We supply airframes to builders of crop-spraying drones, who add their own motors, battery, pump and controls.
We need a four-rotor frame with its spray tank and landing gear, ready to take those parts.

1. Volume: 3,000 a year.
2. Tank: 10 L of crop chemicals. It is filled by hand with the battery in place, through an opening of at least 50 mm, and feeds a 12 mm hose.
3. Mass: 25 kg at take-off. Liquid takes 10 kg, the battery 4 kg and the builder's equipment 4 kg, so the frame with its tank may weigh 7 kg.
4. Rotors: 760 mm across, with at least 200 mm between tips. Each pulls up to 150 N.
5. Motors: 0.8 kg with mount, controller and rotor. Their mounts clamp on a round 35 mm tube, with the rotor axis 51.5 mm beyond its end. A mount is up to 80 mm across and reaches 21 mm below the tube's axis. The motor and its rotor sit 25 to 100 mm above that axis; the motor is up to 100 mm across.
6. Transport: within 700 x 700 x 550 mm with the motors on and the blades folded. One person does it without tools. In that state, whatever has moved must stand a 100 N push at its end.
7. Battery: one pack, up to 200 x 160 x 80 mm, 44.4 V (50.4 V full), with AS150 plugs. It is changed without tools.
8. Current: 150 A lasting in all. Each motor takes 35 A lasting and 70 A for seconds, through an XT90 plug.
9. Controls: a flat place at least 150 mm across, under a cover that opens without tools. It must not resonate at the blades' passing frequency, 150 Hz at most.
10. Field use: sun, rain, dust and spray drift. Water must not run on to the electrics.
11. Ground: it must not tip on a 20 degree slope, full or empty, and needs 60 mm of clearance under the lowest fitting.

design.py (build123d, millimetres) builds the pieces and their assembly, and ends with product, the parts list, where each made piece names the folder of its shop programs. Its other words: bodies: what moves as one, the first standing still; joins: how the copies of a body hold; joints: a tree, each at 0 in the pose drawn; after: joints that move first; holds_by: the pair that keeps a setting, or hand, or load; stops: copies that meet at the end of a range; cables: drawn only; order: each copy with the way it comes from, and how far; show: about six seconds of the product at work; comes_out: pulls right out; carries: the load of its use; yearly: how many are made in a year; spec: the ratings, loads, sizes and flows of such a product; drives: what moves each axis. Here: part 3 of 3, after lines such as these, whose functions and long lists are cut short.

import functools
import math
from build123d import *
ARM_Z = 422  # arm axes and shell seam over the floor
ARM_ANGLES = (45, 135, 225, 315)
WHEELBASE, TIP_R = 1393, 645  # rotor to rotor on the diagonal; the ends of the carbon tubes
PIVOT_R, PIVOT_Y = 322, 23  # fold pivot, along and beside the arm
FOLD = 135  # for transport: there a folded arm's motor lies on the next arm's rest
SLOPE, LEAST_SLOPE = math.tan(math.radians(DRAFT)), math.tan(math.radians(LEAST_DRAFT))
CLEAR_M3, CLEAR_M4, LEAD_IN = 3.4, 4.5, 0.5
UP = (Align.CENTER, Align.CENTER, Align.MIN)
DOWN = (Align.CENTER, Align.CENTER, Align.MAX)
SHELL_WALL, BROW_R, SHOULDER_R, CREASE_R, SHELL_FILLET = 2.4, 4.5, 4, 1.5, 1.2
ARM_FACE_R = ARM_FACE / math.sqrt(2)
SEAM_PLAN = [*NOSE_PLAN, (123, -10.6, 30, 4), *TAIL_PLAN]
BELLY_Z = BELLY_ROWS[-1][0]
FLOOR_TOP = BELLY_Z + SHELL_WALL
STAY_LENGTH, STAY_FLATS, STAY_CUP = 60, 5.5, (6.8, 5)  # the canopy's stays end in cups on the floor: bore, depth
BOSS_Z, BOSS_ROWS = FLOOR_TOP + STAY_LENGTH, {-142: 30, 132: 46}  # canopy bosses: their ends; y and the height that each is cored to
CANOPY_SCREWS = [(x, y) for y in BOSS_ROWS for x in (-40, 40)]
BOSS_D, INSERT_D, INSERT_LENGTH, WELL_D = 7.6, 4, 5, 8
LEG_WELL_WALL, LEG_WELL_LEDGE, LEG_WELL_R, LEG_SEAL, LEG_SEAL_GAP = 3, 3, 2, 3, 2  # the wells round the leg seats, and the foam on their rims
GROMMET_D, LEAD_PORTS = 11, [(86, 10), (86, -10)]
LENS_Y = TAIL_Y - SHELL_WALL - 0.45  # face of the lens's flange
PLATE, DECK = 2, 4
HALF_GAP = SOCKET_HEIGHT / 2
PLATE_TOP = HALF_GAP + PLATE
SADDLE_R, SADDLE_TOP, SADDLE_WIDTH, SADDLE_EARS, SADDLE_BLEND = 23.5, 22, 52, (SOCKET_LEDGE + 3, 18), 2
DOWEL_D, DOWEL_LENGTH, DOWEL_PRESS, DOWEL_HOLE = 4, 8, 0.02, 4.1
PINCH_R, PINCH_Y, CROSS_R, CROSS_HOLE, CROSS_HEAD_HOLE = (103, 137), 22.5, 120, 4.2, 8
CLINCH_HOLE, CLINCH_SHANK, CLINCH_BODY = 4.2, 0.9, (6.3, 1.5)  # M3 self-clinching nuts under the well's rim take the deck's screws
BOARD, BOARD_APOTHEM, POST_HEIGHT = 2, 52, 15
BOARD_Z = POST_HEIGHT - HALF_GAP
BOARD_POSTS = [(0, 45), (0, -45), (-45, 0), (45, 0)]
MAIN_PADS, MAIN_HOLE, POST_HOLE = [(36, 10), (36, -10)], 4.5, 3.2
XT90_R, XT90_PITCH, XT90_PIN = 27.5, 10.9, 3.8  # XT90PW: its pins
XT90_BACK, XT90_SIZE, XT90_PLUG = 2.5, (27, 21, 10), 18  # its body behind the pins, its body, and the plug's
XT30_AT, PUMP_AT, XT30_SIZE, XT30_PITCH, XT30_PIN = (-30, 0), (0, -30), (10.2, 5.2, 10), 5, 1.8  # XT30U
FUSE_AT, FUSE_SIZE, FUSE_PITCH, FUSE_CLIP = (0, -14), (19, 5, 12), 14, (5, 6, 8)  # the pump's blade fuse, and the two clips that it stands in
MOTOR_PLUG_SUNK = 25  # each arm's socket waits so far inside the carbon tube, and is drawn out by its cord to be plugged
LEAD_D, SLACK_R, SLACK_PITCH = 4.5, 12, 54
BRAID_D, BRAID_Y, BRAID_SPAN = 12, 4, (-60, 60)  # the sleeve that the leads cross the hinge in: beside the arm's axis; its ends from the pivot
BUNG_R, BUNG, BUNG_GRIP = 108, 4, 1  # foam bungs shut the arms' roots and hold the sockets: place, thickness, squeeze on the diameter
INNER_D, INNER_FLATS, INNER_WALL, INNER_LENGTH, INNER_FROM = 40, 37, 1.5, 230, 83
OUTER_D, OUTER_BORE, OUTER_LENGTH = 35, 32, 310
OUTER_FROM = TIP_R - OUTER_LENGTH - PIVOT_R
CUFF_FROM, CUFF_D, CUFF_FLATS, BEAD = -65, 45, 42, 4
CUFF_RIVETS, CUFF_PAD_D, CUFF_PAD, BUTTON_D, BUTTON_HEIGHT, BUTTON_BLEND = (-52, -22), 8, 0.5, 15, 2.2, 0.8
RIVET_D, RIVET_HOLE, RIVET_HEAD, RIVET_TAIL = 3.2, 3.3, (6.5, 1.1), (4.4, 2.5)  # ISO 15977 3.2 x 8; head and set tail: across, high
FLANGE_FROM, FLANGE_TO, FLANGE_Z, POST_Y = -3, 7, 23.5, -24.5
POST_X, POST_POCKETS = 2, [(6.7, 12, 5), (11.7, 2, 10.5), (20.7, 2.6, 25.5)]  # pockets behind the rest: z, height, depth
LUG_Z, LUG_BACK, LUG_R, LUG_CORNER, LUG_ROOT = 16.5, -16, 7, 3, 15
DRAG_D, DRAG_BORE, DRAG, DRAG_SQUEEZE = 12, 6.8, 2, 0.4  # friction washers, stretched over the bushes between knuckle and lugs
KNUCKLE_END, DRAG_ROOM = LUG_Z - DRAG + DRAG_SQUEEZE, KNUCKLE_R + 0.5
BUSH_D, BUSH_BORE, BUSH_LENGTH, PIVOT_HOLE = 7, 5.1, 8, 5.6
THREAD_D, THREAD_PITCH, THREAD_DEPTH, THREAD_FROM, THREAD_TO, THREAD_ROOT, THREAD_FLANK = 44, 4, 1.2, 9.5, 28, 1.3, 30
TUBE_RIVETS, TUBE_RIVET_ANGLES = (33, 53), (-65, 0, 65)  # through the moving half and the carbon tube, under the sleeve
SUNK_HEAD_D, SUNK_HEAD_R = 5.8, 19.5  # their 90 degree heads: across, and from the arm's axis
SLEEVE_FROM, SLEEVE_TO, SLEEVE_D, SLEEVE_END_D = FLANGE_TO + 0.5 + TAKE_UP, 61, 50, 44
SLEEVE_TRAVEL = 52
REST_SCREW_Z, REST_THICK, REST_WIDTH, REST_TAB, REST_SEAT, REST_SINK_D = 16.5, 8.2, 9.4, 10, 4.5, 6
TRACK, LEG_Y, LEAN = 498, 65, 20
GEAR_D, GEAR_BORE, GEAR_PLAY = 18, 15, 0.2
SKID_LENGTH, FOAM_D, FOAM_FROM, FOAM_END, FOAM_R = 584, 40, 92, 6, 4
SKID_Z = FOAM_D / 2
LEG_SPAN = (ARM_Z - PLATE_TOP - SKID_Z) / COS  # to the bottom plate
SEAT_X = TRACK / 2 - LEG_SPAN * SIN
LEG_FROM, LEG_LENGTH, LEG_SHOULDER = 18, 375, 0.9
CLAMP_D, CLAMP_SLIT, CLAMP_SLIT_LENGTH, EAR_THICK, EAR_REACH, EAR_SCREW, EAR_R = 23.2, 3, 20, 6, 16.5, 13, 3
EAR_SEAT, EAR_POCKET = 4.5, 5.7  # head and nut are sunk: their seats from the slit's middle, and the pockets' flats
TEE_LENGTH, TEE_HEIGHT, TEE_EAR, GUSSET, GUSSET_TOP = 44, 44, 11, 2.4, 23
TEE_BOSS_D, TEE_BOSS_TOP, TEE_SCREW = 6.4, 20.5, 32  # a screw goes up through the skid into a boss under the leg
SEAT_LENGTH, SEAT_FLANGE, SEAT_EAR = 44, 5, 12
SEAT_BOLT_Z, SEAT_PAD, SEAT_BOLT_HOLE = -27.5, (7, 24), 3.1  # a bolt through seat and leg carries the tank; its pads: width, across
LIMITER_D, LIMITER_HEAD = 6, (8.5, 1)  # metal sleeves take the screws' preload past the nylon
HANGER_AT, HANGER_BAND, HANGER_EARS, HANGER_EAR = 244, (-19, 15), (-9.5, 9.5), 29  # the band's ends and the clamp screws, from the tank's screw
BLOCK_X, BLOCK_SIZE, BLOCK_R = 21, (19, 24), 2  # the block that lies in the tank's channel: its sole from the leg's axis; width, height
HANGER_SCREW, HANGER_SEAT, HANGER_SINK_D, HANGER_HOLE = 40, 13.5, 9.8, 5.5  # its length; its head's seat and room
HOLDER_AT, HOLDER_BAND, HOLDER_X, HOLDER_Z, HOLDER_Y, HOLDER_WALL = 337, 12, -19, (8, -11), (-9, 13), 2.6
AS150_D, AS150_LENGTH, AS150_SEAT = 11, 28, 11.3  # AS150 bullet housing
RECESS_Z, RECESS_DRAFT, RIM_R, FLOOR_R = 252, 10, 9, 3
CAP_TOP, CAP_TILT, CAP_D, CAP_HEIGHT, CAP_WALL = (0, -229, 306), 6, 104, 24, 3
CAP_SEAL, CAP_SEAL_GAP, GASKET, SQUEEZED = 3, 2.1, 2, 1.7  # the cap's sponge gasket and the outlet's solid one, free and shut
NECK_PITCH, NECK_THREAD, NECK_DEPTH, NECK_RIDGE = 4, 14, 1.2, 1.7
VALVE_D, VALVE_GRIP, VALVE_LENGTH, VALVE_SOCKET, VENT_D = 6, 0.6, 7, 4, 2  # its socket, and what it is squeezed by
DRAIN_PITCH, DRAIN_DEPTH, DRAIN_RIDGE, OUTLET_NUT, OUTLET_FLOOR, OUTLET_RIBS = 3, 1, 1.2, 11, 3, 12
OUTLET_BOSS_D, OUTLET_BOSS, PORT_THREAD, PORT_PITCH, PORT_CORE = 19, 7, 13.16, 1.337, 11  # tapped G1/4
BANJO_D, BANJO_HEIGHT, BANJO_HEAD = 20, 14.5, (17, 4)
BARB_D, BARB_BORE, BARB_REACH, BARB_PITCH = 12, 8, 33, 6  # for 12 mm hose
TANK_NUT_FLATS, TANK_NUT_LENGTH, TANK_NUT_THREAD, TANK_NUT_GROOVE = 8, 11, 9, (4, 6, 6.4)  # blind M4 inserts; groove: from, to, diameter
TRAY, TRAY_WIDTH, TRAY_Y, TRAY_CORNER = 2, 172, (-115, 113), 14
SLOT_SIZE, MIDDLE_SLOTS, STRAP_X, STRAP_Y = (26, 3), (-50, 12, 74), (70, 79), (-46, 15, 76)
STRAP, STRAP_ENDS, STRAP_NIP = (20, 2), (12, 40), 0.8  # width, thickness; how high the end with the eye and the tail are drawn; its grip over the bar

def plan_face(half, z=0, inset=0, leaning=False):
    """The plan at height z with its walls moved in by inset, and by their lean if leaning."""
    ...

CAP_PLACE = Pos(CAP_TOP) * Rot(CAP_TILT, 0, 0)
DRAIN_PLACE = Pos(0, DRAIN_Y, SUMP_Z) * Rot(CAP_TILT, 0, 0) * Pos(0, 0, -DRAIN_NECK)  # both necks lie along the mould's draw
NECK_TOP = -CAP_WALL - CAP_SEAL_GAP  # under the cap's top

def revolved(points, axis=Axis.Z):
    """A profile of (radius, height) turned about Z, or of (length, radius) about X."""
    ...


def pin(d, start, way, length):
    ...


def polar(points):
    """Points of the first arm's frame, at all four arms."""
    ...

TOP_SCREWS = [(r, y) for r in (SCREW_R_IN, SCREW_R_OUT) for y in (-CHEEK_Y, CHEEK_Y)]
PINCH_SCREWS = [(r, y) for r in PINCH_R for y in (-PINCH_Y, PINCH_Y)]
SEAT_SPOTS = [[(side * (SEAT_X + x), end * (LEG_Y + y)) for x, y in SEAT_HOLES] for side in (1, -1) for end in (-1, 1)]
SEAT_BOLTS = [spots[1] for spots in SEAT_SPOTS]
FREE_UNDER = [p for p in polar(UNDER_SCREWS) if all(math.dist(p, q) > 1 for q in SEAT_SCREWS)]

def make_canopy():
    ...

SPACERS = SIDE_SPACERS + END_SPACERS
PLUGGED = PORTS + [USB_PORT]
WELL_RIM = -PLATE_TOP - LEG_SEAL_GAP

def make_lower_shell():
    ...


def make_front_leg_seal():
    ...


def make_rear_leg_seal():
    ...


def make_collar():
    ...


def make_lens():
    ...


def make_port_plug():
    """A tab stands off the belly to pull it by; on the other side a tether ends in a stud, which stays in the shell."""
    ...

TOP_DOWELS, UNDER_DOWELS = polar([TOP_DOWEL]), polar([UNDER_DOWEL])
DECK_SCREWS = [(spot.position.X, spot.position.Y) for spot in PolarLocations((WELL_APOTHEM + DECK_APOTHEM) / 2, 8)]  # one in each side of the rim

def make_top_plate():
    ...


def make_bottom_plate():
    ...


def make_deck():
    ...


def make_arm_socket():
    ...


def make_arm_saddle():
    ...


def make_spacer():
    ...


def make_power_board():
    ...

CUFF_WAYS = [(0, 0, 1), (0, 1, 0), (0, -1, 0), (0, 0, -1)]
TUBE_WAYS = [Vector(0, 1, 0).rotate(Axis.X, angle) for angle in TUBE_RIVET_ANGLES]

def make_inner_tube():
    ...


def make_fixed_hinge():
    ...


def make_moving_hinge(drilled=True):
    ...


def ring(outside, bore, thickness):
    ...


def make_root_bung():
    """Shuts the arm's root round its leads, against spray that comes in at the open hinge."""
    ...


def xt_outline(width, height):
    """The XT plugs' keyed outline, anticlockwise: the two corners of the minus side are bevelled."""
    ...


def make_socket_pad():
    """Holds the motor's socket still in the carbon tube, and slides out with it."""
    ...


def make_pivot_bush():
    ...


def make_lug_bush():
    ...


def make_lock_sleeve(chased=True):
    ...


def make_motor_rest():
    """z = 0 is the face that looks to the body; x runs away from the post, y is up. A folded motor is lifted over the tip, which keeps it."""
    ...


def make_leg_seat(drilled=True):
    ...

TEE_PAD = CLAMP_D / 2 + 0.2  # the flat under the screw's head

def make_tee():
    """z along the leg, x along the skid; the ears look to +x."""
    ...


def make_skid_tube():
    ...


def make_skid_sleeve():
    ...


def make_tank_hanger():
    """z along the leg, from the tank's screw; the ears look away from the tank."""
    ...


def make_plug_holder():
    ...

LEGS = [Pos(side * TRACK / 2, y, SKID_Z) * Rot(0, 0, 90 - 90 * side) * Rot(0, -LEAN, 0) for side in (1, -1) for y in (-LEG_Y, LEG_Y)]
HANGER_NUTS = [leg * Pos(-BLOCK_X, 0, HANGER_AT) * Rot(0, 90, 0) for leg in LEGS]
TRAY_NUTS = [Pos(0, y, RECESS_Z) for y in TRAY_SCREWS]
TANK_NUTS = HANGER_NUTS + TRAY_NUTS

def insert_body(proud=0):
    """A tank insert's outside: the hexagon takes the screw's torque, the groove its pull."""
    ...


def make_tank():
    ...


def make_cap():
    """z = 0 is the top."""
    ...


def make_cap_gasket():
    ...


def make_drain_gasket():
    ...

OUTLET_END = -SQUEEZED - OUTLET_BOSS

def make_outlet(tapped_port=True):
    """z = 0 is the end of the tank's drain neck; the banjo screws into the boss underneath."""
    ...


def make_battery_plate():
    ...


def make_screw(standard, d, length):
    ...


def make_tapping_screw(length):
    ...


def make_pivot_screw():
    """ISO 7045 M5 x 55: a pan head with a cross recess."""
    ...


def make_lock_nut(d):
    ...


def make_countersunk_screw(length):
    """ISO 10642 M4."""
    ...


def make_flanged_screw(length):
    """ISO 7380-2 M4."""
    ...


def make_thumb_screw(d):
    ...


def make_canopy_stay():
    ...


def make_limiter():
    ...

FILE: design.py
def make_banjo_stud():
    """z = 0 seals on the outlet's boss."""
    with BuildPart() as part:
        with BuildSketch(Plane.XY.offset(-BANJO_HEIGHT)):
            RegularPolygon(BANJO_HEAD[0] / 2, 6, major_radius=False)
        extrude(amount=-BANJO_HEAD[1])
        add(pin(PORT_THREAD, (0, 0, -BANJO_HEIGHT), (0, 0, 1), BANJO_HEIGHT + OUTLET_BOSS))
        add(pin(OUTLET_BOSS_D - 1, (0, 0, 0), (0, 0, -1), 1))
        add([pin(BARB_BORE, (0, 0, OUTLET_BOSS), (0, 0, -1), OUTLET_BOSS + BANJO_HEIGHT - 2),
             pin(BARB_BORE - 0.5, (0, -BANJO_D, BARB_Z), (0, 1, 0), 2 * BANJO_D)], mode=Mode.SUBTRACT)
    return part.part


BARB_Z = -(BANJO_HEIGHT + 1) / 2


def make_banjo():
    """It turns on its stud, so that the barb can be aimed at the pump."""
    r, land = PORT_THREAD / 2 + 0.03, 2.2
    teeth = [p for x in (BARB_REACH - 2 * BARB_PITCH, BARB_REACH - BARB_PITCH) for p in ((x, BARB_D / 2 - 0.2), (x, BARB_D / 2 + 0.6))]
    with BuildPart() as part:
        add(pin(BANJO_D, (0, 0, -1.05), (0, 0, -1), BANJO_HEIGHT - 1.1))
        add(Pos(0, 0, BARB_Z) * Rot(0, 0, 90) * revolved([(0, 0), (0, BARB_D / 2 - 0.2), *teeth, (BARB_REACH, BARB_D / 2 - 0.6),
                                                          (BARB_REACH, 0)], Axis.X))
        add([pin(2 * r, (0, 0, 0), (0, 0, -1), BANJO_HEIGHT), pin(BANJO_D - 3, (0, 0, -1 - land), (0, 0, -1), BANJO_HEIGHT - 1 - 2 * land),
             pin(BARB_BORE, (0, 0, BARB_Z), (0, 1, 0), BARB_REACH)], mode=Mode.SUBTRACT)
    return part.part


def make_clinch_nut():
    r, body, high = CLINCH_HOLE / 2, CLINCH_BODY[0] / 2, CLINCH_BODY[1]
    return revolved([(1.5, -CLINCH_SHANK), (r, -CLINCH_SHANK), (r, 0), (body, 0), (body, high), (1.5, high)])


def make_insert():
    with BuildPart() as part:
        Cylinder(INSERT_D / 2, INSERT_LENGTH, align=DOWN)
        Hole(1.5)
    return part.part


def make_leg():  # bought cut, chamfered and drilled
    with BuildPart() as part:
        Cylinder(GEAR_D / 2, LEG_LENGTH, align=UP)
        chamfer(part.edges().filter_by(GeomType.CIRCLE), 0.4)
        Hole(GEAR_BORE / 2)
        add([pin(SEAT_BOLT_HOLE, (0, -GEAR_D, LEG_SPAN + SEAT_BOLT_Z - LEG_FROM), (0, 1, 0), 2 * GEAR_D),
             pin(CLEAR_M4, (GEAR_D, 0, HANGER_AT - LEG_FROM), (-1, 0, 0), 2 * GEAR_D)], mode=Mode.SUBTRACT)
    return part.part


def make_tank_insert():
    with BuildPart() as part:
        add(insert_body())
        add(revolved([(0, 0), (2.8, 0), (2, -0.8), (2, -TANK_NUT_THREAD), (0, -TANK_NUT_THREAD)]), mode=Mode.SUBTRACT)
    return part.part


def make_blind_rivet():
    """As set, through cuff and tube."""
    r, head, tail = RIVET_D / 2, RIVET_HEAD[0] / 2, RIVET_TAIL[0] / 2
    grip = CUFF_FLATS / 2 + CUFF_PAD - INNER_FLATS / 2 + INNER_WALL
    end = -grip - RIVET_TAIL[1]
    with BuildPart() as part:
        add(revolved([(0, RIVET_HEAD[1]), (head, RIVET_HEAD[1]), (head, 0), (r, 0), (r, -grip), (tail, -grip), (tail, end), (0, end)]))
        fillet(part.edges().sort_by(Axis.Z)[-1], RIVET_HEAD[1] - 0.1)
        Cylinder(1, grip, mode=Mode.SUBTRACT)
    return part.part


def make_sunk_rivet():
    """As set, through the moving half and the carbon tube; z = 0 is the top of its head."""
    r, head, tail = RIVET_D / 2, SUNK_HEAD_D / 2, RIVET_TAIL[0] / 2
    grip = SUNK_HEAD_R - math.sqrt((OUTER_BORE / 2)**2 - tail**2)
    end = -grip - RIVET_TAIL[1]
    return revolved([(1, 0), (head, 0), (r, r - head), (r, -grip), (tail, -grip), (tail, end), (0, end), (0, -grip / 2), (1, -grip / 2)])


def make_outer_tube():  # bought cut, chamfered and drilled
    with BuildPart() as part:
        with BuildSketch(Plane.YZ):
            Circle(OUTER_D / 2)
            Circle(OUTER_BORE / 2, mode=Mode.SUBTRACT)
        extrude(amount=OUTER_LENGTH)
        chamfer(part.edges().filter_by(GeomType.CIRCLE), 0.4)
        add([pin(RIVET_HOLE, (x - OUTER_FROM, 0, 0), way, OUTER_D) for x in TUBE_RIVETS for way in TUBE_WAYS], mode=Mode.SUBTRACT)
    return part.part


def make_dowel():
    with BuildPart() as part:
        Cylinder(DOWEL_D / 2, DOWEL_LENGTH, align=UP)
        chamfer(part.edges().filter_by(GeomType.CIRCLE), DOWEL_D / 10)
    return part.part


def make_board_post():
    with BuildPart() as part:
        with BuildSketch():
            RegularPolygon(2.75, 6, major_radius=False)
        extrude(amount=POST_HEIGHT)
        Hole(1.5)
    return part.part


def make_grommet():
    r = GROMMET_D / 2
    return revolved([(3.5, -1.5), (r + 2, -1.5), (r + 2, 0), (r, 0), (r, SHELL_WALL), (r + 1, SHELL_WALL),
                     (r + 0.4, SHELL_WALL + 1.5), (3.5, SHELL_WALL + 1.5)])


def xt_section(width, height):
    with BuildSketch() as section:
        Polygon(*xt_outline(width, height), align=None)
    return section.sketch


def make_xt_socket(length, width, height, mouth):
    """The mouth is at z = 0 and opens toward +z."""
    with BuildPart() as part:
        extrude(xt_section(width, height), amount=-length)
        extrude(xt_section(width - 1.6, height - 1.6), amount=-mouth, mode=Mode.SUBTRACT)
    return part.part


def make_xt_plug(length, width, height, mouth):
    with BuildPart() as part:
        extrude(xt_section(width, height), amount=length)
        extrude(xt_section(width - 1.56, height - 1.56), amount=0.5 - mouth)  # 0.04 tight in its socket
    return part.part


def make_pump_fuse():
    """A blade fuse in its clips; z = 0 is the board."""
    with BuildPart() as part:
        with Locations((0, 0, FUSE_CLIP[2] - 1)):
            Box(*FUSE_SIZE, align=UP)
        with Locations(*[(side * FUSE_PITCH / 2, 0) for side in (1, -1)]):
            Box(*FUSE_CLIP, align=UP)
    return part.part


def make_battery_strap():
    """Open, with its tail cut short. Drawn tight round the bar between two slots, it nips in over it; z = 0 is the plate's underside."""
    (width, thick), (eye, tail) = STRAP, STRAP_ENDS
    near, far = STRAP_X[0] + SLOT_SIZE[1] / 2, STRAP_X[1] - SLOT_SIZE[1] / 2
    with BuildPart() as part:
        with BuildSketch(Plane.XZ):
            Polygon((near - thick, eye), (near - thick, -thick), (far + thick, -thick), (far + thick, tail),
                    (far, tail), (far, TRAY + 2), (far - STRAP_NIP, TRAY + 1), (far - STRAP_NIP, TRAY), (far, TRAY), (far, 0),
                    (near, 0), (near, TRAY), (near + STRAP_NIP, TRAY), (near + STRAP_NIP, TRAY + 1), (near, TRAY + 2), (near, eye), align=None)
        extrude(amount=width / 2, both=True)
    return part.part


def make_bullet_plug(male):
    """Plus is a socket and minus a shrouded pin, so that the pack's leads fit one way only."""
    r = AS150_D / 2
    mouth = [(4.7, AS150_LENGTH), (4.7, 10), (3.5, 10), (3.5, AS150_LENGTH - 4), (2.5, AS150_LENGTH - 3), (0, AS150_LENGTH - 3)] if male \
        else [(3.6, AS150_LENGTH), (3.6, 10), (0, 10)]
    return revolved([(0, -4), (4.2, -4), (4.2, 0), (r, 0), (r, AS150_LENGTH), *mouth])


def make_vent_valve():
    r = (VALVE_D + VALVE_GRIP) / 2
    return revolved([(1, 0), (r, 0), (r, -VALVE_SOCKET), (0.9, -VALVE_LENGTH), (0.2, -VALVE_LENGTH), (1, -VALVE_SOCKET)])


# ================================================================ places
def at(point, up=(0, 0, 1), across=None):
    return Location(Plane(point, x_dir=across, z_dir=up))


def heads_up(spots, z):
    return [BODY * Pos(x, y, z) for x, y in spots]


def heads_down(spots, z):
    return [BODY * Pos(x, y, z) * Rot(180, 0, 0) for x, y in spots]


BODY = Pos(0, 0, ARM_Z)
ARMS = [BODY * Rot(0, 0, angle) for angle in ARM_ANGLES]
HINGES = [arm * Pos(PIVOT_R, 0, 0) for arm in ARMS]
SEATS = [leg * Pos(0, 0, LEG_SPAN) for leg in LEGS]
TEES = [leg * Rot(0, 0, turn) for leg, turn in zip(LEGS, (-90, 90, 90, -90))]
HANGERS = [leg * Pos(0, 0, HANGER_AT) for leg in LEGS]
HOLDER = LEGS[1] * Pos(0, 0, HOLDER_AT)
BULLETS = [HOLDER * at((HOLDER_X, HOLDER_Y[0] - 3, z), (0, 1, 0)) for z in HOLDER_Z]
CLAMPS = [*[seat * Pos(-EAR_SCREW, 0, SEAT_EAR / 2 - SEAT_LENGTH) for seat in SEATS],
          *[tee * Pos(EAR_SCREW, 0, TEE_HEIGHT - TEE_EAR / 2) for tee in TEES],
          *[hanger * Pos(EAR_SCREW, 0, z) for hanger in HANGERS for z in HANGER_EARS], HOLDER * Pos(EAR_SCREW, 0, 0)]
CLAMP_SIDES = [-1, 1, 1, -1] + [-1, 1, -1, 1] + [-1, -1, 1, 1, 1, 1, -1, -1] + [-1]  # the side of each clamp that the screw's head is on
BOARD_TOP, DECK_TOP = BOARD_Z + BOARD, PLATE_TOP + DECK
XT90_Z, XT90_MOUTH, XT90_FACE = BOARD_TOP + XT90_SIZE[2] / 2, 12, XT90_R - XT90_BACK + XT90_SIZE[0]
XT90_WAYS = (1, 0, 0), (0, -1, 0)  # all three XT90s of an arm have their flat side, plus, at -y, and their bevelled side, minus, at +y
XT90_PLACES = [arm * at((XT90_FACE, 0, XT90_Z), *XT90_WAYS) for arm in ARMS]
MOTOR_SOCKETS = [arm * at((TIP_R - MOTOR_PLUG_SUNK, 0, 0), *XT90_WAYS) for arm in ARMS]
XT30_PLACE = BODY * Pos(*XT30_AT, BOARD_TOP + XT30_SIZE[2]) * Rot(0, 0, 90)
PUMP_PLACE = BODY * Pos(*PUMP_AT, BOARD_TOP + XT30_SIZE[2])
BANJO_PLACE = DRAIN_PLACE * Pos(0, 0, OUTLET_END)
LEG_SEAL_PLACES = {end: [BODY * at((side * SEAT_X, end * LEG_Y, WELL_RIM + LEG_SEAL / 2), (0, 0, side), (side, 0, 0)) for side in (1, -1)]
                   for end in (-1, 1)}

PLATE_SCREW_PLACES = heads_down(FREE_UNDER, -PLATE_TOP) + heads_up(polar(TOP_SCREWS), PLATE_TOP)
LIMITER_PLACES = heads_down([spot for spots in SEAT_SPOTS for spot in spots], -PLATE_TOP - SEAT_FLANGE)
SPACER_SCREW_PLACES = heads_down(SPACERS, -PLATE_TOP - SHELL_WALL) + heads_up(SPACERS, PLATE_TOP)
DOWEL_PLACES = heads_up(UNDER_DOWELS, -PLATE_TOP) + heads_down(TOP_DOWELS, PLATE_TOP)
CUFF_RIVET_PLACES = [hinge * at(Vector(x, 0, 0) + Vector(way) * (CUFF_FLATS / 2 + CUFF_PAD), way)
                     for hinge in HINGES for way in CUFF_WAYS for x in CUFF_RIVETS]
TUBE_RIVET_PLACES = [hinge * at(Vector(x, 0, 0) + way * SUNK_HEAD_R, way) for hinge in HINGES for way in TUBE_WAYS for x in TUBE_RIVETS]
CLAMP_SCREW_PLACES = [clamp * at((0, side * EAR_SEAT, 0), (0, side, 0)) for clamp, side in zip(CLAMPS, CLAMP_SIDES)]
CLAMP_NUT_PLACES = [clamp * at((0, -side * EAR_SEAT, 0), (0, -side, 0), (1, 0, 0)) for clamp, side in zip(CLAMPS, CLAMP_SIDES)]
PAD_FACE = SEAT_PAD[1] / 2 + LEAST_SLOPE * SEAT_PAD[0] / 2
LEG_BOLT_PLACES = [seat * at((0, side * PAD_FACE, SEAT_BOLT_Z), (0, side, 0)) for seat, side in zip(SEATS, CLAMP_SIDES)]
LEG_NUT_PLACES = [seat * at((0, -side * PAD_FACE, SEAT_BOLT_Z), (0, -side, 0), (1, 0, 0)) for seat, side in zip(SEATS, CLAMP_SIDES)]

if __name__ == "__main__":
    collar, socket, saddle, spacer, port_plug = make_collar(), make_arm_socket(), make_arm_saddle(), make_spacer(), make_port_plug()
    inner_tube, fixed_hinge, moving_hinge = make_inner_tube(), make_fixed_hinge(), make_moving_hinge()
    pivot_bush, lug_bush, sleeve, rest = make_pivot_bush(), make_lug_bush(), make_lock_sleeve(), make_motor_rest()
    pivot_screw, sunk_rivet, clinch_nut, dowel = make_pivot_screw(), make_sunk_rivet(), make_clinch_nut(), make_dowel()
    seat, tee, skid, foam, hanger = make_leg_seat(), make_tee(), make_skid_tube(), make_skid_sleeve(), make_tank_hanger()
    outer_tube, leg_tube, post, grommet, stay = make_outer_tube(), make_leg(), make_board_post(), make_grommet(), make_canopy_stay()
    insert, rivet, tank_insert, limiter = make_insert(), make_blind_rivet(), make_tank_insert(), make_limiter()
    front_seal, rear_seal, bung, pad = make_front_leg_seal(), make_rear_leg_seal(), make_root_bung(), make_socket_pad()
    drag_washer, hanger_screw, strap = ring(DRAG_D, DRAG_BORE, DRAG), make_flanged_screw(HANGER_SCREW), make_battery_strap()
    xt90_socket, xt90_plug = make_xt_socket(*XT90_SIZE, XT90_MOUTH), make_xt_plug(XT90_PLUG, *XT90_SIZE[1:], XT90_MOUTH)
    cap_screw = functools.cache(lambda d, length: make_screw("ISO4762", d, length))
    tapping_screw, lock_nut, thumb_screw = map(functools.cache, (make_tapping_screw, make_lock_nut, make_thumb_screw))
    assembly = Compound(children=[
        BODY * Pos(0, 0, -PLATE_TOP) * make_bottom_plate(),  # Bottom plate-1
        BODY * Pos(0, 0, HALF_GAP) * make_top_plate(),  # Top plate-1
        BODY * Pos(0, 0, PLATE_TOP) * make_deck(),  # Deck-1
        *[place * clinch_nut for place in heads_down(DECK_SCREWS, HALF_GAP)],  # Deck nut
        *[place * cap_screw(3, 8) for place in heads_up(DECK_SCREWS, DECK_TOP)],  # Deck screw
        *[arm * socket for arm in ARMS],  # Arm socket
        *[arm * saddle for arm in ARMS],  # Arm saddle
        *[place * dowel for place in DOWEL_PLACES],  # Socket dowel
        *[place * spacer for place in heads_up(SPACERS, -HALF_GAP)],  # Spacer
        *[place * cap_screw(4, 10) for place in PLATE_SCREW_PLACES],  # Plate screw
        *[place * cap_screw(3, 10) for place in SPACER_SCREW_PLACES],  # Spacer screw
        *[place * cap_screw(4, 20) for place in heads_up(polar(PINCH_SCREWS), SADDLE_EARS[1])],  # Pinch screw
        *[place * cap_screw(4, 8) for place in heads_up(polar([(CROSS_R, 0)]), SADDLE_TOP)],  # Cross screw
        BODY * make_canopy(),  # Canopy-1
        BODY * make_lower_shell(),  # Lower shell-1
        *[place * insert for place in heads_down(CANOPY_SCREWS, BOSS_Z)],  # Canopy insert
        *[place * stay for place in heads_up(CANOPY_SCREWS, FLOOR_TOP)],  # Canopy stay
        *[place * thumb_screw(3) for place in heads_down(CANOPY_SCREWS, BELLY_Z)],  # Canopy screw
        *[place * front_seal for place in LEG_SEAL_PLACES[-1]],  # Front leg seal
        *[place * rear_seal for place in LEG_SEAL_PLACES[1]],  # Rear leg seal
        *[arm * Pos(ARM_FACE_R, 0, 0) * collar for arm in ARMS],  # Collar
        BODY * at((0, LENS_Y, 0), (0, 1, 0), (1, 0, 0)) * make_lens(),  # Tail lens-1
        *[place * port_plug for place in heads_up(PLUGGED, BELLY_Z)],  # Port plug
        *[place * grommet for place in heads_up(LEAD_PORTS, BELLY_Z)],  # Grommet
        BODY * Pos(0, 0, BOARD_Z) * make_power_board(),  # Power board-1
        *[place * post for place in heads_up(BOARD_POSTS, -HALF_GAP)],  # Board post
        *[place * cap_screw(3, 8) for place in heads_down(BOARD_POSTS, -PLATE_TOP) + heads_up(BOARD_POSTS, BOARD_TOP)],  # Board screw
        *[place * xt90_socket for place in XT90_PLACES],  # Arm outlet
        *[place * xt90_plug for place in XT90_PLACES],  # Arm plug
        *[place * xt90_socket for place in MOTOR_SOCKETS],  # Motor socket
        *[place * Pos(0, 0, -(XT90_SIZE[0] + BUNG) / 2) * pad for place in MOTOR_SOCKETS],  # Socket pad
        *[arm * at((BUNG_R, 0, 0), (1, 0, 0), (0, 1, 0)) * bung for arm in ARMS],  # Root bung
        XT30_PLACE * make_xt_socket(XT30_SIZE[2], *XT30_SIZE[:2], 6),  # Module outlet-1
        PUMP_PLACE * make_xt_socket(XT30_SIZE[2], *XT30_SIZE[:2], 6),  # Pump outlet-1
        BODY * Pos(*FUSE_AT, BOARD_TOP) * make_pump_fuse(),  # Pump fuse-1
        *[arm * Pos(INNER_FROM, 0, 0) * inner_tube for arm in ARMS],  # Inner tube
        *[hinge * fixed_hinge for hinge in HINGES],  # Fixed hinge
        *[place * rivet for place in CUFF_RIVET_PLACES],  # Cuff rivet
        *[hinge * moving_hinge for hinge in HINGES],  # Moving hinge
        *[hinge * at((0, PIVOT_Y, side * (KNUCKLE_END - BUSH_LENGTH)), (0, 0, side)) * pivot_bush for hinge in HINGES for side in (1, -1)],  # Pivot bush
        *[hinge * at((0, PIVOT_Y, side * LUG_Z), (0, 0, side)) * lug_bush for hinge in HINGES for side in (1, -1)],  # Lug bush
        *[hinge * at((0, PIVOT_Y, side * (KNUCKLE_END - DRAG_SQUEEZE / 2)), (0, 0, side)) * drag_washer
          for hinge in HINGES for side in (1, -1)],  # Friction washer
        *[hinge * Pos(0, PIVOT_Y, FLANGE_Z) * pivot_screw for hinge in HINGES],  # Pivot screw
        *[hinge * Pos(0, PIVOT_Y, -FLANGE_Z) * Rot(180, 0, 0) * lock_nut(5) for hinge in HINGES],  # Pivot nut
        *[hinge * Pos(OUTER_FROM, 0, 0) * outer_tube for hinge in HINGES],  # Outer tube
        *[place * sunk_rivet for place in TUBE_RIVET_PLACES],  # Tube rivet
        *[hinge * sleeve for hinge in HINGES],  # Lock sleeve
        *[hinge * at((POST_X - REST_WIDTH / 2, POST_Y, 0), (-1, 0, 0), (0, -1, 0)) * rest for hinge in HINGES],  # Motor rest
        *[hinge * at((POST_X, POST_Y - REST_SEAT, z), (0, -1, 0)) * tapping_screw(13)
          for hinge in HINGES for z in (-REST_SCREW_Z, REST_SCREW_Z)],  # Rest screw
        *[place * seat for place in SEATS],  # Leg seat
        *[place * limiter for place in LIMITER_PLACES],  # Limiter
        *[place * Pos(0, 0, LIMITER_HEAD[1]) * cap_screw(4, 16) for place in LIMITER_PLACES],  # Seat screw
        *[place * lock_nut(4) for place in heads_up(SEAT_BOLTS, -HALF_GAP)],  # Seat nut
        *[leg * Pos(0, 0, LEG_FROM) * leg_tube for leg in LEGS],  # Leg
        *[place * cap_screw(3, 30) for place in LEG_BOLT_PLACES],  # Leg bolt
        *[place * lock_nut(3) for place in LEG_NUT_PLACES],  # Leg nut
        *[place * tee for place in TEES],  # Tee
        *[Pos(side * TRACK / 2, 0, SKID_Z) * Rot(0, -side * LEAN, 0) * skid for side in (1, -1)],  # Skid tube
        *[leg * at((0, 0, -TEE_PAD), (0, 0, -1)) * tapping_screw(TEE_SCREW) for leg in LEGS],  # Tee screw
        *[at((side * TRACK / 2, end * FOAM_FROM, SKID_Z), (0, end, 0)) * foam for side in (1, -1) for end in (-1, 1)],  # Skid sleeve
        *[place * hanger for place in HANGERS],  # Tank hanger
        HOLDER * make_plug_holder(),  # Plug holder-1
        BULLETS[0] * make_bullet_plug(male=False),  # Plus plug-1
        BULLETS[1] * make_bullet_plug(male=True),  # Minus plug-1
        *[place * cap_screw(3, 14) for place in CLAMP_SCREW_PLACES],  # Clamp screw
        *[place * lock_nut(3) for place in CLAMP_NUT_PLACES],  # Clamp nut
        make_tank(),  # Tank-1
        *[place * tank_insert for place in TANK_NUTS],  # Tank insert
        *[place * Pos(0, 0, BLOCK_X + HANGER_SEAT) * hanger_screw for place in HANGER_NUTS],  # Hanger screw
        CAP_PLACE * make_cap(),  # Cap-1
        CAP_PLACE * Pos(0, 0, -CAP_WALL - CAP_SEAL) * make_cap_gasket(),  # Cap gasket-1
        CAP_PLACE * Pos(0, 0, -CAP_WALL) * make_vent_valve(),  # Vent valve-1
        DRAIN_PLACE * make_outlet(),  # Outlet-1
        DRAIN_PLACE * Pos(0, 0, -SQUEEZED) * make_drain_gasket(),  # Drain gasket-1
        BANJO_PLACE * make_banjo_stud(),  # Banjo stud-1
        BANJO_PLACE * make_banjo(),  # Banjo-1
        Pos(0, 0, RECESS_Z) * make_battery_plate(),  # Battery plate-1
        *[Pos(0, y, RECESS_Z) * Rot(0, 0, turn) * strap for y in STRAP_Y[::2] for turn in (0, 180)],  # Battery strap
        TRAY_NUTS[0] * Pos(0, 0, TRAY) * make_countersunk_screw(8),  # Tray screw-1
        TRAY_NUTS[1] * Pos(0, 0, TRAY) * thumb_screw(4),  # Thumb screw-1
    ])


# ================================================================ product
def spot(place, x=0, y=0, z=0):
    return [round(v, 3) for v in (place * Pos(x, y, z)).position]


def way(place, x=0, y=0, z=1):
    return [round(v, 6) for v in (place * Pos(x, y, z)).position - place.position]


def copies(name, first, last=None):
    return [f"{name}-{k}" for k in range(first, (last or first) + 1)]


def put(names, side=None, travel=30):
    step = {"put": [names] if isinstance(names, str) else names}
    return step | {"from": list(side), "travel": travel} if side else step


def screwed_on(names, place, side, pitch, travel):
    return put(names, way(place, *side), travel) | {"lead": pitch, "at": spot(place)}


def thread(male, d, pitch, start, end):
    return {"male": male, "d": d, "pitch": pitch, "from": list(start), "to": list(end)}


def made(name, material, finish):
    return {name: {"folder": name.lower().replace(" ", "_"), "material": material, "finish": finish}}


def standard(name, size, finish="stainless steel"):
    return {name: {"bought": size, "finish": finish}}


def unit(name, what, finish, material, grams, threads=None, **flags):
    piece = {"bought": what, "finish": finish, "material": material, "grams": grams, **flags}
    return {name: piece | ({"threads": threads} if threads else {})}


ABOVE, BELOW = (0, 0, 1), (0, 0, -1)
NYLON, BLACK, RED, WHITE = "PA6-GF30", "#262626 plastic", "#e01b22 plastic", "#f2f2f2 plastic"
ANODISED, CARBON, BLACKENED = "#2b2b2b anodised aluminium", "#1f1f1d plastic", "blackened stainless steel"
RED_WIRE, SPONGE = "#f01414 plastic", "#202020 plastic"
BANJO = "swivel banjo elbow G1/4 with a barb for 12 mm hose, FKM seals"
FOUR = range(1, 5)
SLEEVE_TURNS = 360 * SLEEVE_TRAVEL / THREAD_PITCH
CAP_TURNS, OUTLET_TURNS = 360 * NECK_THREAD / NECK_PITCH, 360 * 4


def fold_end(angle):
    """How far the bare arm at that angle folds before its tube lies against a rounded corner of the shells' seam."""
    seam, ends = plan_face(SEAM_PLAN), []
    for corner in seam.edges().filter_by(GeomType.CIRCLE):
        reach = corner.arc_center.rotate(Axis.Z, -angle) - Vector(PIVOT_R, PIVOT_Y)
        if seam.is_inside(corner.arc_center) and reach.Y > 0 and reach.length < TIP_R - PIVOT_R:
            ends.append(math.atan2(reach.Y, reach.X) - math.asin((corner.radius + OUTER_D / 2 - PIVOT_Y) / reach.length))
    return round(math.degrees(min(ends)) - 0.01, 2)


FOLD_ENDS = [fold_end(angle) for angle in ARM_ANGLES]


def clamp_steps(first, last):
    """Nut and screw of the clamps with these numbers."""
    return [put(f"{name}-{k}", way(places[k - 1]), 20) for k in range(first, last + 1)
            for name, places in (("Clamp screw", CLAMP_SCREW_PLACES), ("Clamp nut", CLAMP_NUT_PLACES))]


def socket_steps(k):
    steps = [put(f"Arm socket-{k}"), put(f"Socket dowel-{k}", BELOW), put(f"Socket dowel-{4 + k}", ABOVE)]
    return [{"group": f"socket {k}", "steps": steps}, put(f"@socket {k}", ABOVE)]


def seat_steps(k):
    steps = [put(f"Leg seat-{k}"), put(copies("Limiter", 3 * k - 2, 3 * k), BELOW, 50)]
    return [{"group": f"seat {k}", "steps": steps}, put(f"@seat {k}", BELOW)]


def rivets(name, ways, k):
    """The rivets of that arm: two from each of the ways."""
    return copies(name, 2 * len(ways) * (k - 1) + 1, 2 * len(ways) * k)


def rivet_steps(name, ways, k):
    return [put(rivets(name, ways, k)[2 * n:2 * n + 2], way(HINGES[k - 1], *w)) for n, w in enumerate(ways)]


def arm_steps(k):
    hinge = HINGES[k - 1]
    out, back = way(hinge, 1, 0, 0), way(hinge, -1, 0, 0)
    outer = [put(f"Moving hinge-{k}"), put(f"Pivot bush-{2 * k - 1}", ABOVE), put(f"Pivot bush-{2 * k}", BELOW),
             put(f"Friction washer-{2 * k - 1}", ABOVE), put(f"Friction washer-{2 * k}", BELOW),
             put(f"Outer tube-{k}", out, 60), *rivet_steps("Tube rivet", TUBE_WAYS, k)]
    steps = [put(f"Fixed hinge-{k}"), put(f"Lug bush-{2 * k - 1}", ABOVE), put(f"Lug bush-{2 * k}", BELOW),
             put(f"Inner tube-{k}", back, 70), *rivet_steps("Cuff rivet", CUFF_WAYS, k),
             put(f"Motor rest-{k}", way(hinge, 0, -1, 0)), put(copies("Rest screw", 2 * k - 1, 2 * k), way(hinge, 0, -1, 0)),
             put(f"@outer arm {k}", out, 60), put(f"Pivot nut-{k}", BELOW), put(f"Pivot screw-{k}", ABOVE, 65),
             screwed_on(f"Lock sleeve-{k}", hinge, (1, 0, 0), THREAD_PITCH, 330),
             put(f"Root bung-{k}", back, 45), put(f"@motor socket {k}", out, 65)]
    return [{"group": f"outer arm {k}", "steps": outer},
            {"group": f"motor socket {k}", "steps": [put(f"Motor socket-{k}"), put(f"Socket pad-{k}", out)]},
            {"group": f"arm unit {k}", "steps": steps}, put(f"@arm unit {k}", out, 90),
            put(f"Arm saddle-{k}", ABOVE), put([f"Cross screw-{k}", *copies("Pinch screw", 4 * k - 3, 4 * k)], ABOVE),
            put(f"Arm plug-{k}") | {"path": [way(hinge, XT90_MOUTH, 0, 0), [0, 0, 50]]}]


def leg_steps(k):
    """A leg takes its hanger from below, and is then bolted into its seat."""
    down = way(LEGS[k - 1], z=-1)
    steps = [put(f"Leg-{k}")]
    if k == 2:
        steps += [put("Plug holder-1", down, HOLDER_AT + 10), *clamp_steps(17, 17), put(["Plus plug-1", "Minus plug-1"], (0, -1, 0), 35)]
    steps += [put(f"Tank hanger-{k}", down, HANGER_AT + 15), *clamp_steps(7 + 2 * k, 8 + 2 * k)]
    return [{"group": f"leg {k}", "steps": steps}, put(f"@leg {k}", down, 60), put(f"Leg bolt-{k}", way(LEG_BOLT_PLACES[k - 1]), 35),
            put(f"Leg nut-{k}", way(LEG_NUT_PLACES[k - 1]), 20), *clamp_steps(k, k)]


def skid_steps(n):
    front, rear = 2 * n - 1, 2 * n
    down = way(LEGS[front - 1], z=-1)
    steps = [put(f"Skid tube-{n}"), put(f"Tee-{front}", (0, -1, 0), 260), put(f"Tee-{rear}", (0, 1, 0), 260),
             put(copies("Tee screw", front, rear), down),
             put(f"Skid sleeve-{front}", (0, -1, 0), 200), put(f"Skid sleeve-{rear}", (0, 1, 0), 200)]
    return [{"group": f"skid {n}", "steps": steps}, put(f"@skid {n}", down, 40), *clamp_steps(4 + front, 4 + rear)]


def lead(d, finish, *points):
    return {"d": d, "finish": finish, "through": [list(p) for p in points]}


def on_body(x, y, z, *heading):
    return ["frame", spot(BODY, x, y, z), *([list(heading)] if heading else [])]


def loose_turns(body, arm, start, turns, phase):
    """A lead's slack: turns that lie loosely in a tube, from the radius start outward."""
    return [[body, spot(arm, start + SLACK_PITCH * n / 4, SLACK_R * math.cos(angle), SLACK_R * math.sin(angle))]
            for n in range(4 * turns + 1) for angle in [math.radians(phase + 90 * n)]]


def through_hinge(k, y=0):
    arm = ARMS[k - 1]
    return [[body, spot(arm, PIVOT_R + x, BRAID_Y + y), way(arm, 1, 0, 0)]
            for body, x in (("frame", BRAID_SPAN[0]), ("frame", -6), (f"arm {k}", OUTER_FROM), (f"arm {k}", BRAID_SPAN[1]))]

def through_arm(k, y):
    """A lead's way from its hole in the bung to the motor socket. Two turns in the inner tube are its slack for the fold, and
    three in the carbon tube let the socket be drawn out."""
    arm, phase = ARMS[k - 1], 0 if y > 0 else 180
    out = way(arm, 1, 0, 0)
    return [*[["frame", spot(arm, r, y), out] for r in (BUNG_R, BUNG_R + BUNG)], *loose_turns("frame", arm, BUNG_R + 26, 2, phase),
            *through_hinge(k, 0.45 * y), *loose_turns(f"arm {k}", arm, PIVOT_R + BRAID_SPAN[1] + 28, 3, phase),
            [f"arm {k}", spot(arm, TIP_R - MOTOR_PLUG_SUNK - XT90_SIZE[0], y), out]]


def arm_leads(k):
    """Plus and minus; the braid that they cross the hinge in; and the socket's pull cord."""
    arm, half = ARMS[k - 1], XT90_PITCH / 2
    out = way(arm, 1, 0, 0)
    power = [lead(LEAD_D, finish, ["frame", spot(arm, XT90_FACE + XT90_PLUG, y, XT90_Z), out], *through_arm(k, y))
             for finish, y in ((RED_WIRE, -half), ("black rubber", half))]
    cord = [[f"arm {k}", spot(arm, TIP_R - sunk, 0, z), out] for sunk, z in ((MOTOR_PLUG_SUNK + 6, XT90_SIZE[2] / 2 + 1), (3, 14))]
    return [*power, lead(BRAID_D, BLACK, *through_hinge(k)), lead(2, BLACK, *cord)]


def main_lead(n, finish, loop):
    (x, y), (u, v) = MAIN_PADS[n], LEAD_PORTS[n]
    arch = [on_body(x, y, BOARD_Z, 0, 0, 1), on_body((x + u) / 2, y, BOARD_Z + (u - x) / 2 + 3, 1, 0, 0),
            on_body(u, v, BOARD_Z, 0, 0, -1), on_body(u, v, BELLY_Z - 2, 0, 0, -1)]
    return lead(6.5, finish, *arch, *[["frame", list(p)] for p in loop], ["frame", spot(BULLETS[n], 0, 0, -4), way(BULLETS[n])])


product = {
    "name": "Four-arm crop-spraying airframe, 10 L",
    "yearly": 3000,
    "pieces": {
        **made("Bottom plate", "aluminium 6061-T6", ANODISED),
        **made("Top plate", "aluminium 6061-T6", ANODISED),
        **made("Deck", "phenolic laminate", CARBON),
        **made("Arm socket", "aluminium 6061-T6", ANODISED),
        **made("Arm saddle", "aluminium 6061-T6", ANODISED),
        **made("Spacer", "aluminium 6061-T6", ANODISED),
        **made("Canopy", "ASA", RED),
        **made("Lower shell", "ASA", RED),
        **made("Collar", "rubber EPDM", "black rubber"),
        **made("Tail lens", "PC", "clear"),
        **made("Port plug", "rubber EPDM", "black rubber"),
        **made("Front leg seal", "foam", SPONGE),
        **made("Rear leg seal", "foam", SPONGE),
        **made("Root bung", "foam", SPONGE),
        **made("Socket pad", "foam", SPONGE),
        **made("Power board", "FR4", "black"),
        **made("Inner tube", "aluminium 6061-T6", ANODISED),
        **made("Fixed hinge", NYLON, BLACK),
        **made("Moving hinge", NYLON, BLACK),
        **made("Lock sleeve", NYLON, BLACK),
        **made("Pivot bush", "brass C360", "brass"),
        **made("Lug bush", "brass C360", "brass"),
        **made("Motor rest", NYLON, BLACK),
        **made("Leg seat", NYLON, BLACK),
        **made("Tee", NYLON, BLACK),
        **made("Skid tube", "aluminium 6061-T6", ANODISED),
        **made("Skid sleeve", "foam", SPONGE),
        **made("Tank hanger", NYLON, BLACK),
        **made("Plug holder", NYLON, BLACK),
        **made("Tank", "HDPE", WHITE),
        **made("Cap", "PP", "#1a1a1a plastic"),
        **made("Outlet", "PP", "#1a1a1a plastic"),
        **made("Cap gasket", "foam", SPONGE),  # like the seals and bungs, of closed-cell EPDM
        **made("Drain gasket", "rubber EPDM", "black rubber"),
        **made("Battery plate", "aluminium 5052-H32", "#1c1c1c anodised aluminium"),
        **unit("Outer tube", "twill carbon fibre tube 35 x 32 x 310", CARBON, "carbon fibre", 76),
        **unit("Leg", "twill carbon fibre tube 18 x 15 x 375", CARBON, "carbon fibre", 45),
        **standard("Plate screw", "ISO4762 M4x10"),
        **standard("Socket dowel", "ISO2338 4x8"),
        **standard("Spacer screw", "ISO4762 M3x10"),
        **standard("Deck nut", "CLINCH M3"),
        **standard("Deck screw", "ISO4762 M3x8"),
        **standard("Pinch screw", "ISO4762 M4x20"),
        **standard("Cross screw", "ISO4762 M4x8"),
        **unit("Canopy screw", "knurled thumb screw DIN 464 M3 x 8", BLACKENED, "stainless steel 304", 3.7,
               [thread(True, 3, 0.5, (0, 0, 0), (0, 0, -8))]),
        **unit("Canopy stay", "hexagon spacer M3 x 60, male and female", ANODISED, "aluminium", 4.2,
               [thread(False, 3, 0.5, (0, 0, 0), (0, 0, 8)), thread(True, 3, 0.5, (0, 0, STAY_LENGTH), (0, 0, STAY_LENGTH + INSERT_LENGTH))]),
        **standard("Canopy insert", "INSERT M3x5", "brass"),
        **standard("Board screw", "ISO4762 M3x8"),
        **unit("Cuff rivet", "blind rivet ISO 15977 3.2 x 8, as set", ANODISED, "aluminium", 0.4, set=True),
        **standard("Pivot screw", "ISO7045 M5x55"),
        **unit("Friction washer", "polyurethane washer 6.8 x 12 x 2, 90 Shore A", BLACK, "TPU", 0.2),
        **standard("Pivot nut", "ISO7040 M5", BLACKENED),
        **unit("Tube rivet", "stainless blind rivet 3.2 x 8 with a 90 degree countersunk head, as set", "stainless steel",
               "stainless steel 304", 0.5, set=True),
        **standard("Rest screw", "TAPPING 2.9x13", BLACKENED),
        **unit("Limiter", "headed, knurled compression limiter for M4, 6 x 5", "brass", "brass", 0.9),
        **standard("Seat screw", "ISO4762 M4x16"),
        **standard("Seat nut", "ISO10511 M4"),
        **standard("Leg bolt", "ISO4762 M3x30", BLACKENED),
        **standard("Leg nut", "ISO10511 M3", BLACKENED),
        **standard("Tee screw", "TAPPING 2.9x32"),
        **standard("Clamp screw", "ISO4762 M3x14", BLACKENED),
        **standard("Clamp nut", "ISO10511 M3", BLACKENED),
        **unit("Hanger screw", "flanged button head screw ISO 7380-2 M4 x 40", BLACKENED, "stainless steel 304", 4,
               [thread(True, 4, 0.7, (0, 0, 0), (0, 0, -HANGER_SCREW))]),
        **standard("Tray screw", "ISO10642 M4x8"),
        **unit("Thumb screw", "knurled thumb screw DIN 464 M4 x 8", "stainless steel",
               "stainless steel 304", 8, [thread(True, 4, 0.7, (0, 0, 0), (0, 0, -8))]),
        **unit("Tank insert", "blind hexagon insert M4 x 11 for rotational moulding", "stainless steel",
               "stainless steel 316", 3.6, [thread(False, 4, 0.7, (0, 0, 0), (0, 0, -TANK_NUT_THREAD))]),
        **unit("Banjo stud", BANJO, BLACK, "PP", 3, [thread(True, PORT_THREAD, PORT_PITCH, (0, 0, 0), (0, 0, OUTLET_BOSS))]),
        **unit("Banjo", BANJO, BLACK, "PP", 3),
        **unit("Board post", "nylon hexagon spacer M3 x 15", "white plastic", "PA6", 0.4,
               [thread(False, 3, 0.5, (0, 0, 0), (0, 0, POST_HEIGHT))]),
        **unit("Grommet", "rubber grommet 7 x 11", "black rubber", "rubber EPDM", 0.6),
        **unit("Vent valve", "duckbill vent valve for a 6 mm bore", "black rubber", "silicone", 0.2),
        **unit("Arm outlet", "XT90PW board socket 90 A", "yellow plastic", "PA6", 9),
        **unit("Arm plug", "XT90 cable plug 90 A", "yellow plastic", "PA6", 8),
        **unit("Motor socket", "XT90 cable socket 90 A", BLACK, "PA6", 9),
        **unit("Module outlet", "XT30UPB board socket 15 A", "yellow plastic", "PA6", 1),
        **unit("Pump outlet", "XT30UPB board socket 15 A", "yellow plastic", "PA6", 1),
        **unit("Pump fuse", "blade fuse 10 A, 80 V, in two board clips", RED, "PA6", 3),
        **unit("Battery strap", "hook-and-loop strap 20 x 300 with an eye, hooks on one side and loops on the other", BLACK, "PA6", 5),
        **unit("Plus plug", "AS150 anti-spark bullet socket 150 A, red", RED_WIRE, "PA6", 12),
        **unit("Minus plug", "AS150 bullet pin 150 A, black", BLACK, "PA6", 12),
    },
    "bodies": {
        "frame": [],
        **{f"arm {k}": [f"Moving hinge-{k}", f"Outer tube-{k}", *rivets("Tube rivet", TUBE_WAYS, k), f"Motor socket-{k}", f"Socket pad-{k}",
                        *copies("Pivot bush", 2 * k - 1, 2 * k), *copies("Friction washer", 2 * k - 1, 2 * k)] for k in FOUR},
        **{f"sleeve {k}": [f"Lock sleeve-{k}"] for k in FOUR},
        "cap": ["Cap-1", "Cap gasket-1", "Vent valve-1"],
        "outlet": ["Outlet-1", "Drain gasket-1", "Banjo stud-1"],
        "banjo": ["Banjo-1"],
    },
    # The saddles' pinch screws are drawn up crosswise to 1.2 N m.
    # Machine screws without a lock nut carry a locking patch. The M3 screws of clamps and legs are drawn up to 0.3 N m above
    # their lock nuts' running torque. The clamps only take out the play: the tank hangs on the legs' bolts and the hangers' screws,
    # which get 0.6 N m.
    "joins": [
        *[pair for k in FOUR for pair in (
            [f"Inner tube-{k}", f"Arm socket-{k}", "clamp"], [f"Inner tube-{k}", f"Arm saddle-{k}", "clamp"],
            [f"Socket dowel-{k}", f"Arm socket-{k}", "press"], [f"Socket dowel-{4 + k}", f"Arm socket-{k}", "press"],
            *[[name, f"Leg seat-{k}", "press"] for name in copies("Limiter", 3 * k - 2, 3 * k)],
            # both tubes are riveted; epoxy takes up the play that the rivets would leave
            [f"Inner tube-{k}", f"Fixed hinge-{k}", "glue"], [f"Outer tube-{k}", f"Moving hinge-{k}", "glue"],
            *[[name, f"Moving hinge-{k}", "press"] for name in copies("Pivot bush", 2 * k - 1, 2 * k)],
            *[[name, f"Fixed hinge-{k}", "press"] for name in copies("Lug bush", 2 * k - 1, 2 * k)],
            [f"Leg-{k}", f"Leg seat-{k}", "clamp"], [f"Leg-{k}", f"Tee-{k}", "clamp"], [f"Leg-{k}", f"Tank hanger-{k}", "clamp"],
            [f"Skid sleeve-{k}", f"Skid tube-{(k + 1) // 2}", "press"],
            [f"Canopy insert-{k}", "Canopy-1", "press"],  # knurled, and melted in hot
            [f"Arm outlet-{k}", "Power board-1", "solder"],
            [f"Arm plug-{k}", f"Arm outlet-{k}", "press"],  # plugged, and held by its spring contacts
            [f"Motor socket-{k}", f"Socket pad-{k}", "glue"], [f"Socket pad-{k}", f"Outer tube-{k}", "press"],
            [f"Root bung-{k}", f"Inner tube-{k}", "press"])],
        *[[name, "Lower shell-1", "glue"] for name in copies("Front leg seal", 1, 2) + copies("Rear leg seal", 1, 2)],  # self-adhesive
        ["Leg-2", "Plug holder-1", "clamp"], ["Plus plug-1", "Plug holder-1", "glue"], ["Minus plug-1", "Plug holder-1", "glue"],
        *[[name, "Top plate-1", "press"] for name in copies("Deck nut", 1, len(DECK_SCREWS))],
        ["Module outlet-1", "Power board-1", "solder"],
        ["Pump outlet-1", "Power board-1", "solder"], ["Pump fuse-1", "Power board-1", "solder"],
        *[[name, "Battery plate-1", "snap"] for name in copies("Battery strap", 1, 4)],  # each drawn through its eye round a bar
        ["Tail lens-1", "Lower shell-1", "glue"],
        *[[name, "Lower shell-1", "snap"] for name in copies("Port plug", 1, len(PLUGGED)) + copies("Grommet", 1, 2)],
        *[[name, "Tank-1", "overmould"] for name in copies("Tank insert", 1, len(TANK_NUTS))],
        ["Vent valve-1", "Cap-1", "press"],
    ],
    "joints": [
        *[{"name": f"fold {k}", "type": "hinge", "on": "frame", "moves": f"arm {k}",
           "at": spot(HINGES[k - 1], 0, PIVOT_Y, 0), "axis": [0, 0, 1], "range": [0, FOLD_ENDS[k - 1]],
           "after": {f"lock {k}": SLEEVE_TURNS}, "holds_by": [f"Friction washer-{2 * k}", f"Fixed hinge-{k}"]} for k in FOUR],
        # A sleeve leaves its thread after three and a half turns, and slides the rest of its way
        *[{"name": f"lock {k}", "type": "screw", "on": f"arm {k}", "moves": f"sleeve {k}",
           "at": spot(HINGES[k - 1], SLEEVE_FROM), "axis": way(HINGES[k - 1], 1, 0, 0),
           "pitch": THREAD_PITCH, "range": [0, SLEEVE_TURNS], "comes_out": True} for k in FOUR],
        {"name": "cap", "type": "screw", "on": "frame", "moves": "cap", "at": spot(CAP_PLACE), "axis": way(CAP_PLACE),
         "pitch": NECK_PITCH, "range": [0, CAP_TURNS], "comes_out": True},
        {"name": "drain", "type": "screw", "on": "frame", "moves": "outlet", "at": spot(DRAIN_PLACE),
         "axis": way(DRAIN_PLACE, z=-1), "pitch": DRAIN_PITCH, "range": [0, OUTLET_TURNS], "comes_out": True},
        {"name": "barb", "type": "hinge", "on": "outlet", "moves": "banjo", "at": spot(BANJO_PLACE), "axis": way(BANJO_PLACE),
         "holds_by": ["Banjo-1", "Banjo stud-1"]},
    ],
    "drives": [],  # the frame is sold without motors: every axis is worked by hand
    # An open arm's tube lies in the trough. Nothing stops the fold at the knuckle: with the buyer's motors on, each folded motor lies
    # on the next arm's rest, and a bare tube swings on until it lies against the shell. The friction washers keep the arm where it is put.
    "stops": [{"joint": f"fold {k}", "at": angle, "between": [f"Outer tube-{k}", other]}
              for k in FOUR for angle, other in ((0, f"Fixed hinge-{k}"), (FOLD_ENDS[k - 1], "Lower shell-1"))],
    # Battery rail: the buyer's 12-cell pack with its own protection, 44.4 V (50.4 V full), by the AS150 plugs and 8 AWG leads to
    #   the power board: 70 A in hover, 150 A lasting. Pulling the plugs stops everything. As on all such aircraft, the rotors have no fuse.
    #   Four XT90 outlets, each 17 A in hover, 35 A lasting and 70 A for seconds, by 12 AWG leads through the hinges to the
    #   sockets for the buyer's motors and 80 A controllers.
    #   Two XT30 outlets: one for the power module, and one for the pump behind a 10 A fuse.
    # The frame is sold without flight controller: deck, tail window and USB port wait for the buyer's. Nothing has a brake, an encoder or a fan.
    "cables": [
        main_lead(0, RED_WIRE, [(93, 11, 354), (106, 24, 340)]),
        main_lead(1, "black rubber", [(90, -6, 346), (107, 16, 322)]),
        *[cable for k in FOUR for cable in arm_leads(k)],
    ],
    # Each arm's leads are threaded through bung and braid before their plugs are soldered on, and the pull cord draws them
    # through the arm from its root. The main leads go in with the board; their plugs are soldered on once the legs are on
    "order": [
        put("Bottom plate-1"), *[step for k in FOUR for step in socket_steps(k)], put(copies("Plate screw", 1, 8), BELOW),
        put(copies("Board post", 1, 4), ABOVE), put(copies("Board screw", 1, 4), BELOW),
        {"group": "board", "steps": [put("Power board-1"), put([*copies("Arm outlet", 1, 4), "Module outlet-1", "Pump outlet-1", "Pump fuse-1"], ABOVE)]},
        put("@board", ABOVE, 50), put(copies("Board screw", 5, 8), ABOVE, 50),
        {"group": "belly", "steps": [put("Lower shell-1"), put(copies("Port plug", 1, len(PLUGGED)) + copies("Grommet", 1, 2), BELOW),
                                     put(copies("Front leg seal", 1, 2) + copies("Rear leg seal", 1, 2), ABOVE, 40),
                                     put("Tail lens-1", ABOVE)]},
        put("@belly", BELOW, 90), put(copies("Spacer", 1, 8), ABOVE, 50), put(copies("Spacer screw", 1, 8), BELOW),
        *[step for k in FOUR for step in seat_steps(k)],
        put(copies("Seat screw", 1, 12), BELOW, 50), put(copies("Seat nut", 1, 4), ABOVE, 50),
        put(copies("Collar", 1, 4), ABOVE, 60), *[step for k in FOUR for step in arm_steps(k)],
        {"group": "top", "steps": [put("Top plate-1"), put(copies("Deck nut", 1, 8), BELOW)]},
        put("@top", ABOVE), put(copies("Plate screw", 9, 24) + copies("Spacer screw", 9, 16), ABOVE),
        put("Deck-1", ABOVE), put(copies("Deck screw", 1, 8), ABOVE),
        *[step for k in FOUR for step in leg_steps(k)], *skid_steps(1), *skid_steps(2),
        {"group": "lid", "steps": [put("Cap-1"), put(["Cap gasket-1", "Vent valve-1"], way(CAP_PLACE, z=-1))]},
        {"group": "drain", "steps": [put("Outlet-1"), put("Drain gasket-1", way(DRAIN_PLACE)),
                                     put(["Banjo stud-1", "Banjo-1"], way(DRAIN_PLACE, z=-1))]},
        {"group": "tray", "steps": [put("Battery plate-1"), put(copies("Battery strap", 1, 4), BELOW, 50)]},
        {"group": "tank", "steps": [put("Tank-1"), *[put(f"Tank insert-{k}", way(place), 15) for k, place in enumerate(TANK_NUTS, 1)],
                                    screwed_on("@drain", DRAIN_PLACE, BELOW, DRAIN_PITCH, 15),
                                    put("@tray", ABOVE, 40), put(["Tray screw-1", "Thumb screw-1"], ABOVE)]},
        put("@tank", BELOW, 300), put(copies("Hanger screw", 1, 2), way(HANGER_NUTS[0]), 45),
        put(copies("Hanger screw", 3, 4), way(HANGER_NUTS[-1]), 45), screwed_on("@lid", CAP_PLACE, ABOVE, NECK_PITCH, 25),
        {"group": "hood", "steps": [put("Canopy-1"), put(copies("Canopy insert", 1, 4), BELOW), put(copies("Canopy stay", 1, 4), BELOW)]},
        put("@hood", ABOVE, 110), put(copies("Canopy screw", 1, 4), BELOW, 20),
    ],
    "show": [
        {"move": {**{f"lock {k}": SLEEVE_TURNS for k in FOUR}, "cap": CAP_TURNS}, "seconds": 1.3},
        {"move": {f"fold {k}": FOLD for k in FOUR}, "seconds": 2},
        {"move": {f"fold {k}": 0 for k in FOUR}, "seconds": 2},
        {"move": {**{f"lock {k}": 0 for k in FOUR}, "cap": 0}, "seconds": 1.3},
    ],
    "carries": [{"on": ["Tank-1"], "newtons": 100}, {"on": ["Battery plate-1"], "newtons": 40}],
    "spec": {
        "grams": 6130,
        "size": [None, None, 490],
        "volts": 44.4,
        "loads": [
            {"on": "Outer tube-1", "newtons": 150, "way": [0, 0, 1], "at": spot(ARMS[0], WHEELBASE / 2)},  # a rotor's full thrust
            {"on": "Battery plate-1", "newtons": 100, "way": [0, 0, -1], "at": [0, 0, RECESS_Z + TRAY]},  # the pack, at that thrust
            {"on": "Tank-1", "newtons": 245, "way": [0, 0, -1]},  # and the 10 L
            {"joint": "fold 1", "newtons": 100},  # a hand's push on the folded arm
        ],
        "flows": [{"of": "water", "bar": 0, "in": spot(CAP_PLACE, 20, 0, NECK_TOP - 8),
                   "out": spot(BANJO_PLACE, 0, BARB_REACH - 2, BARB_Z), "bore": BARB_BORE - 1}],
    },
}
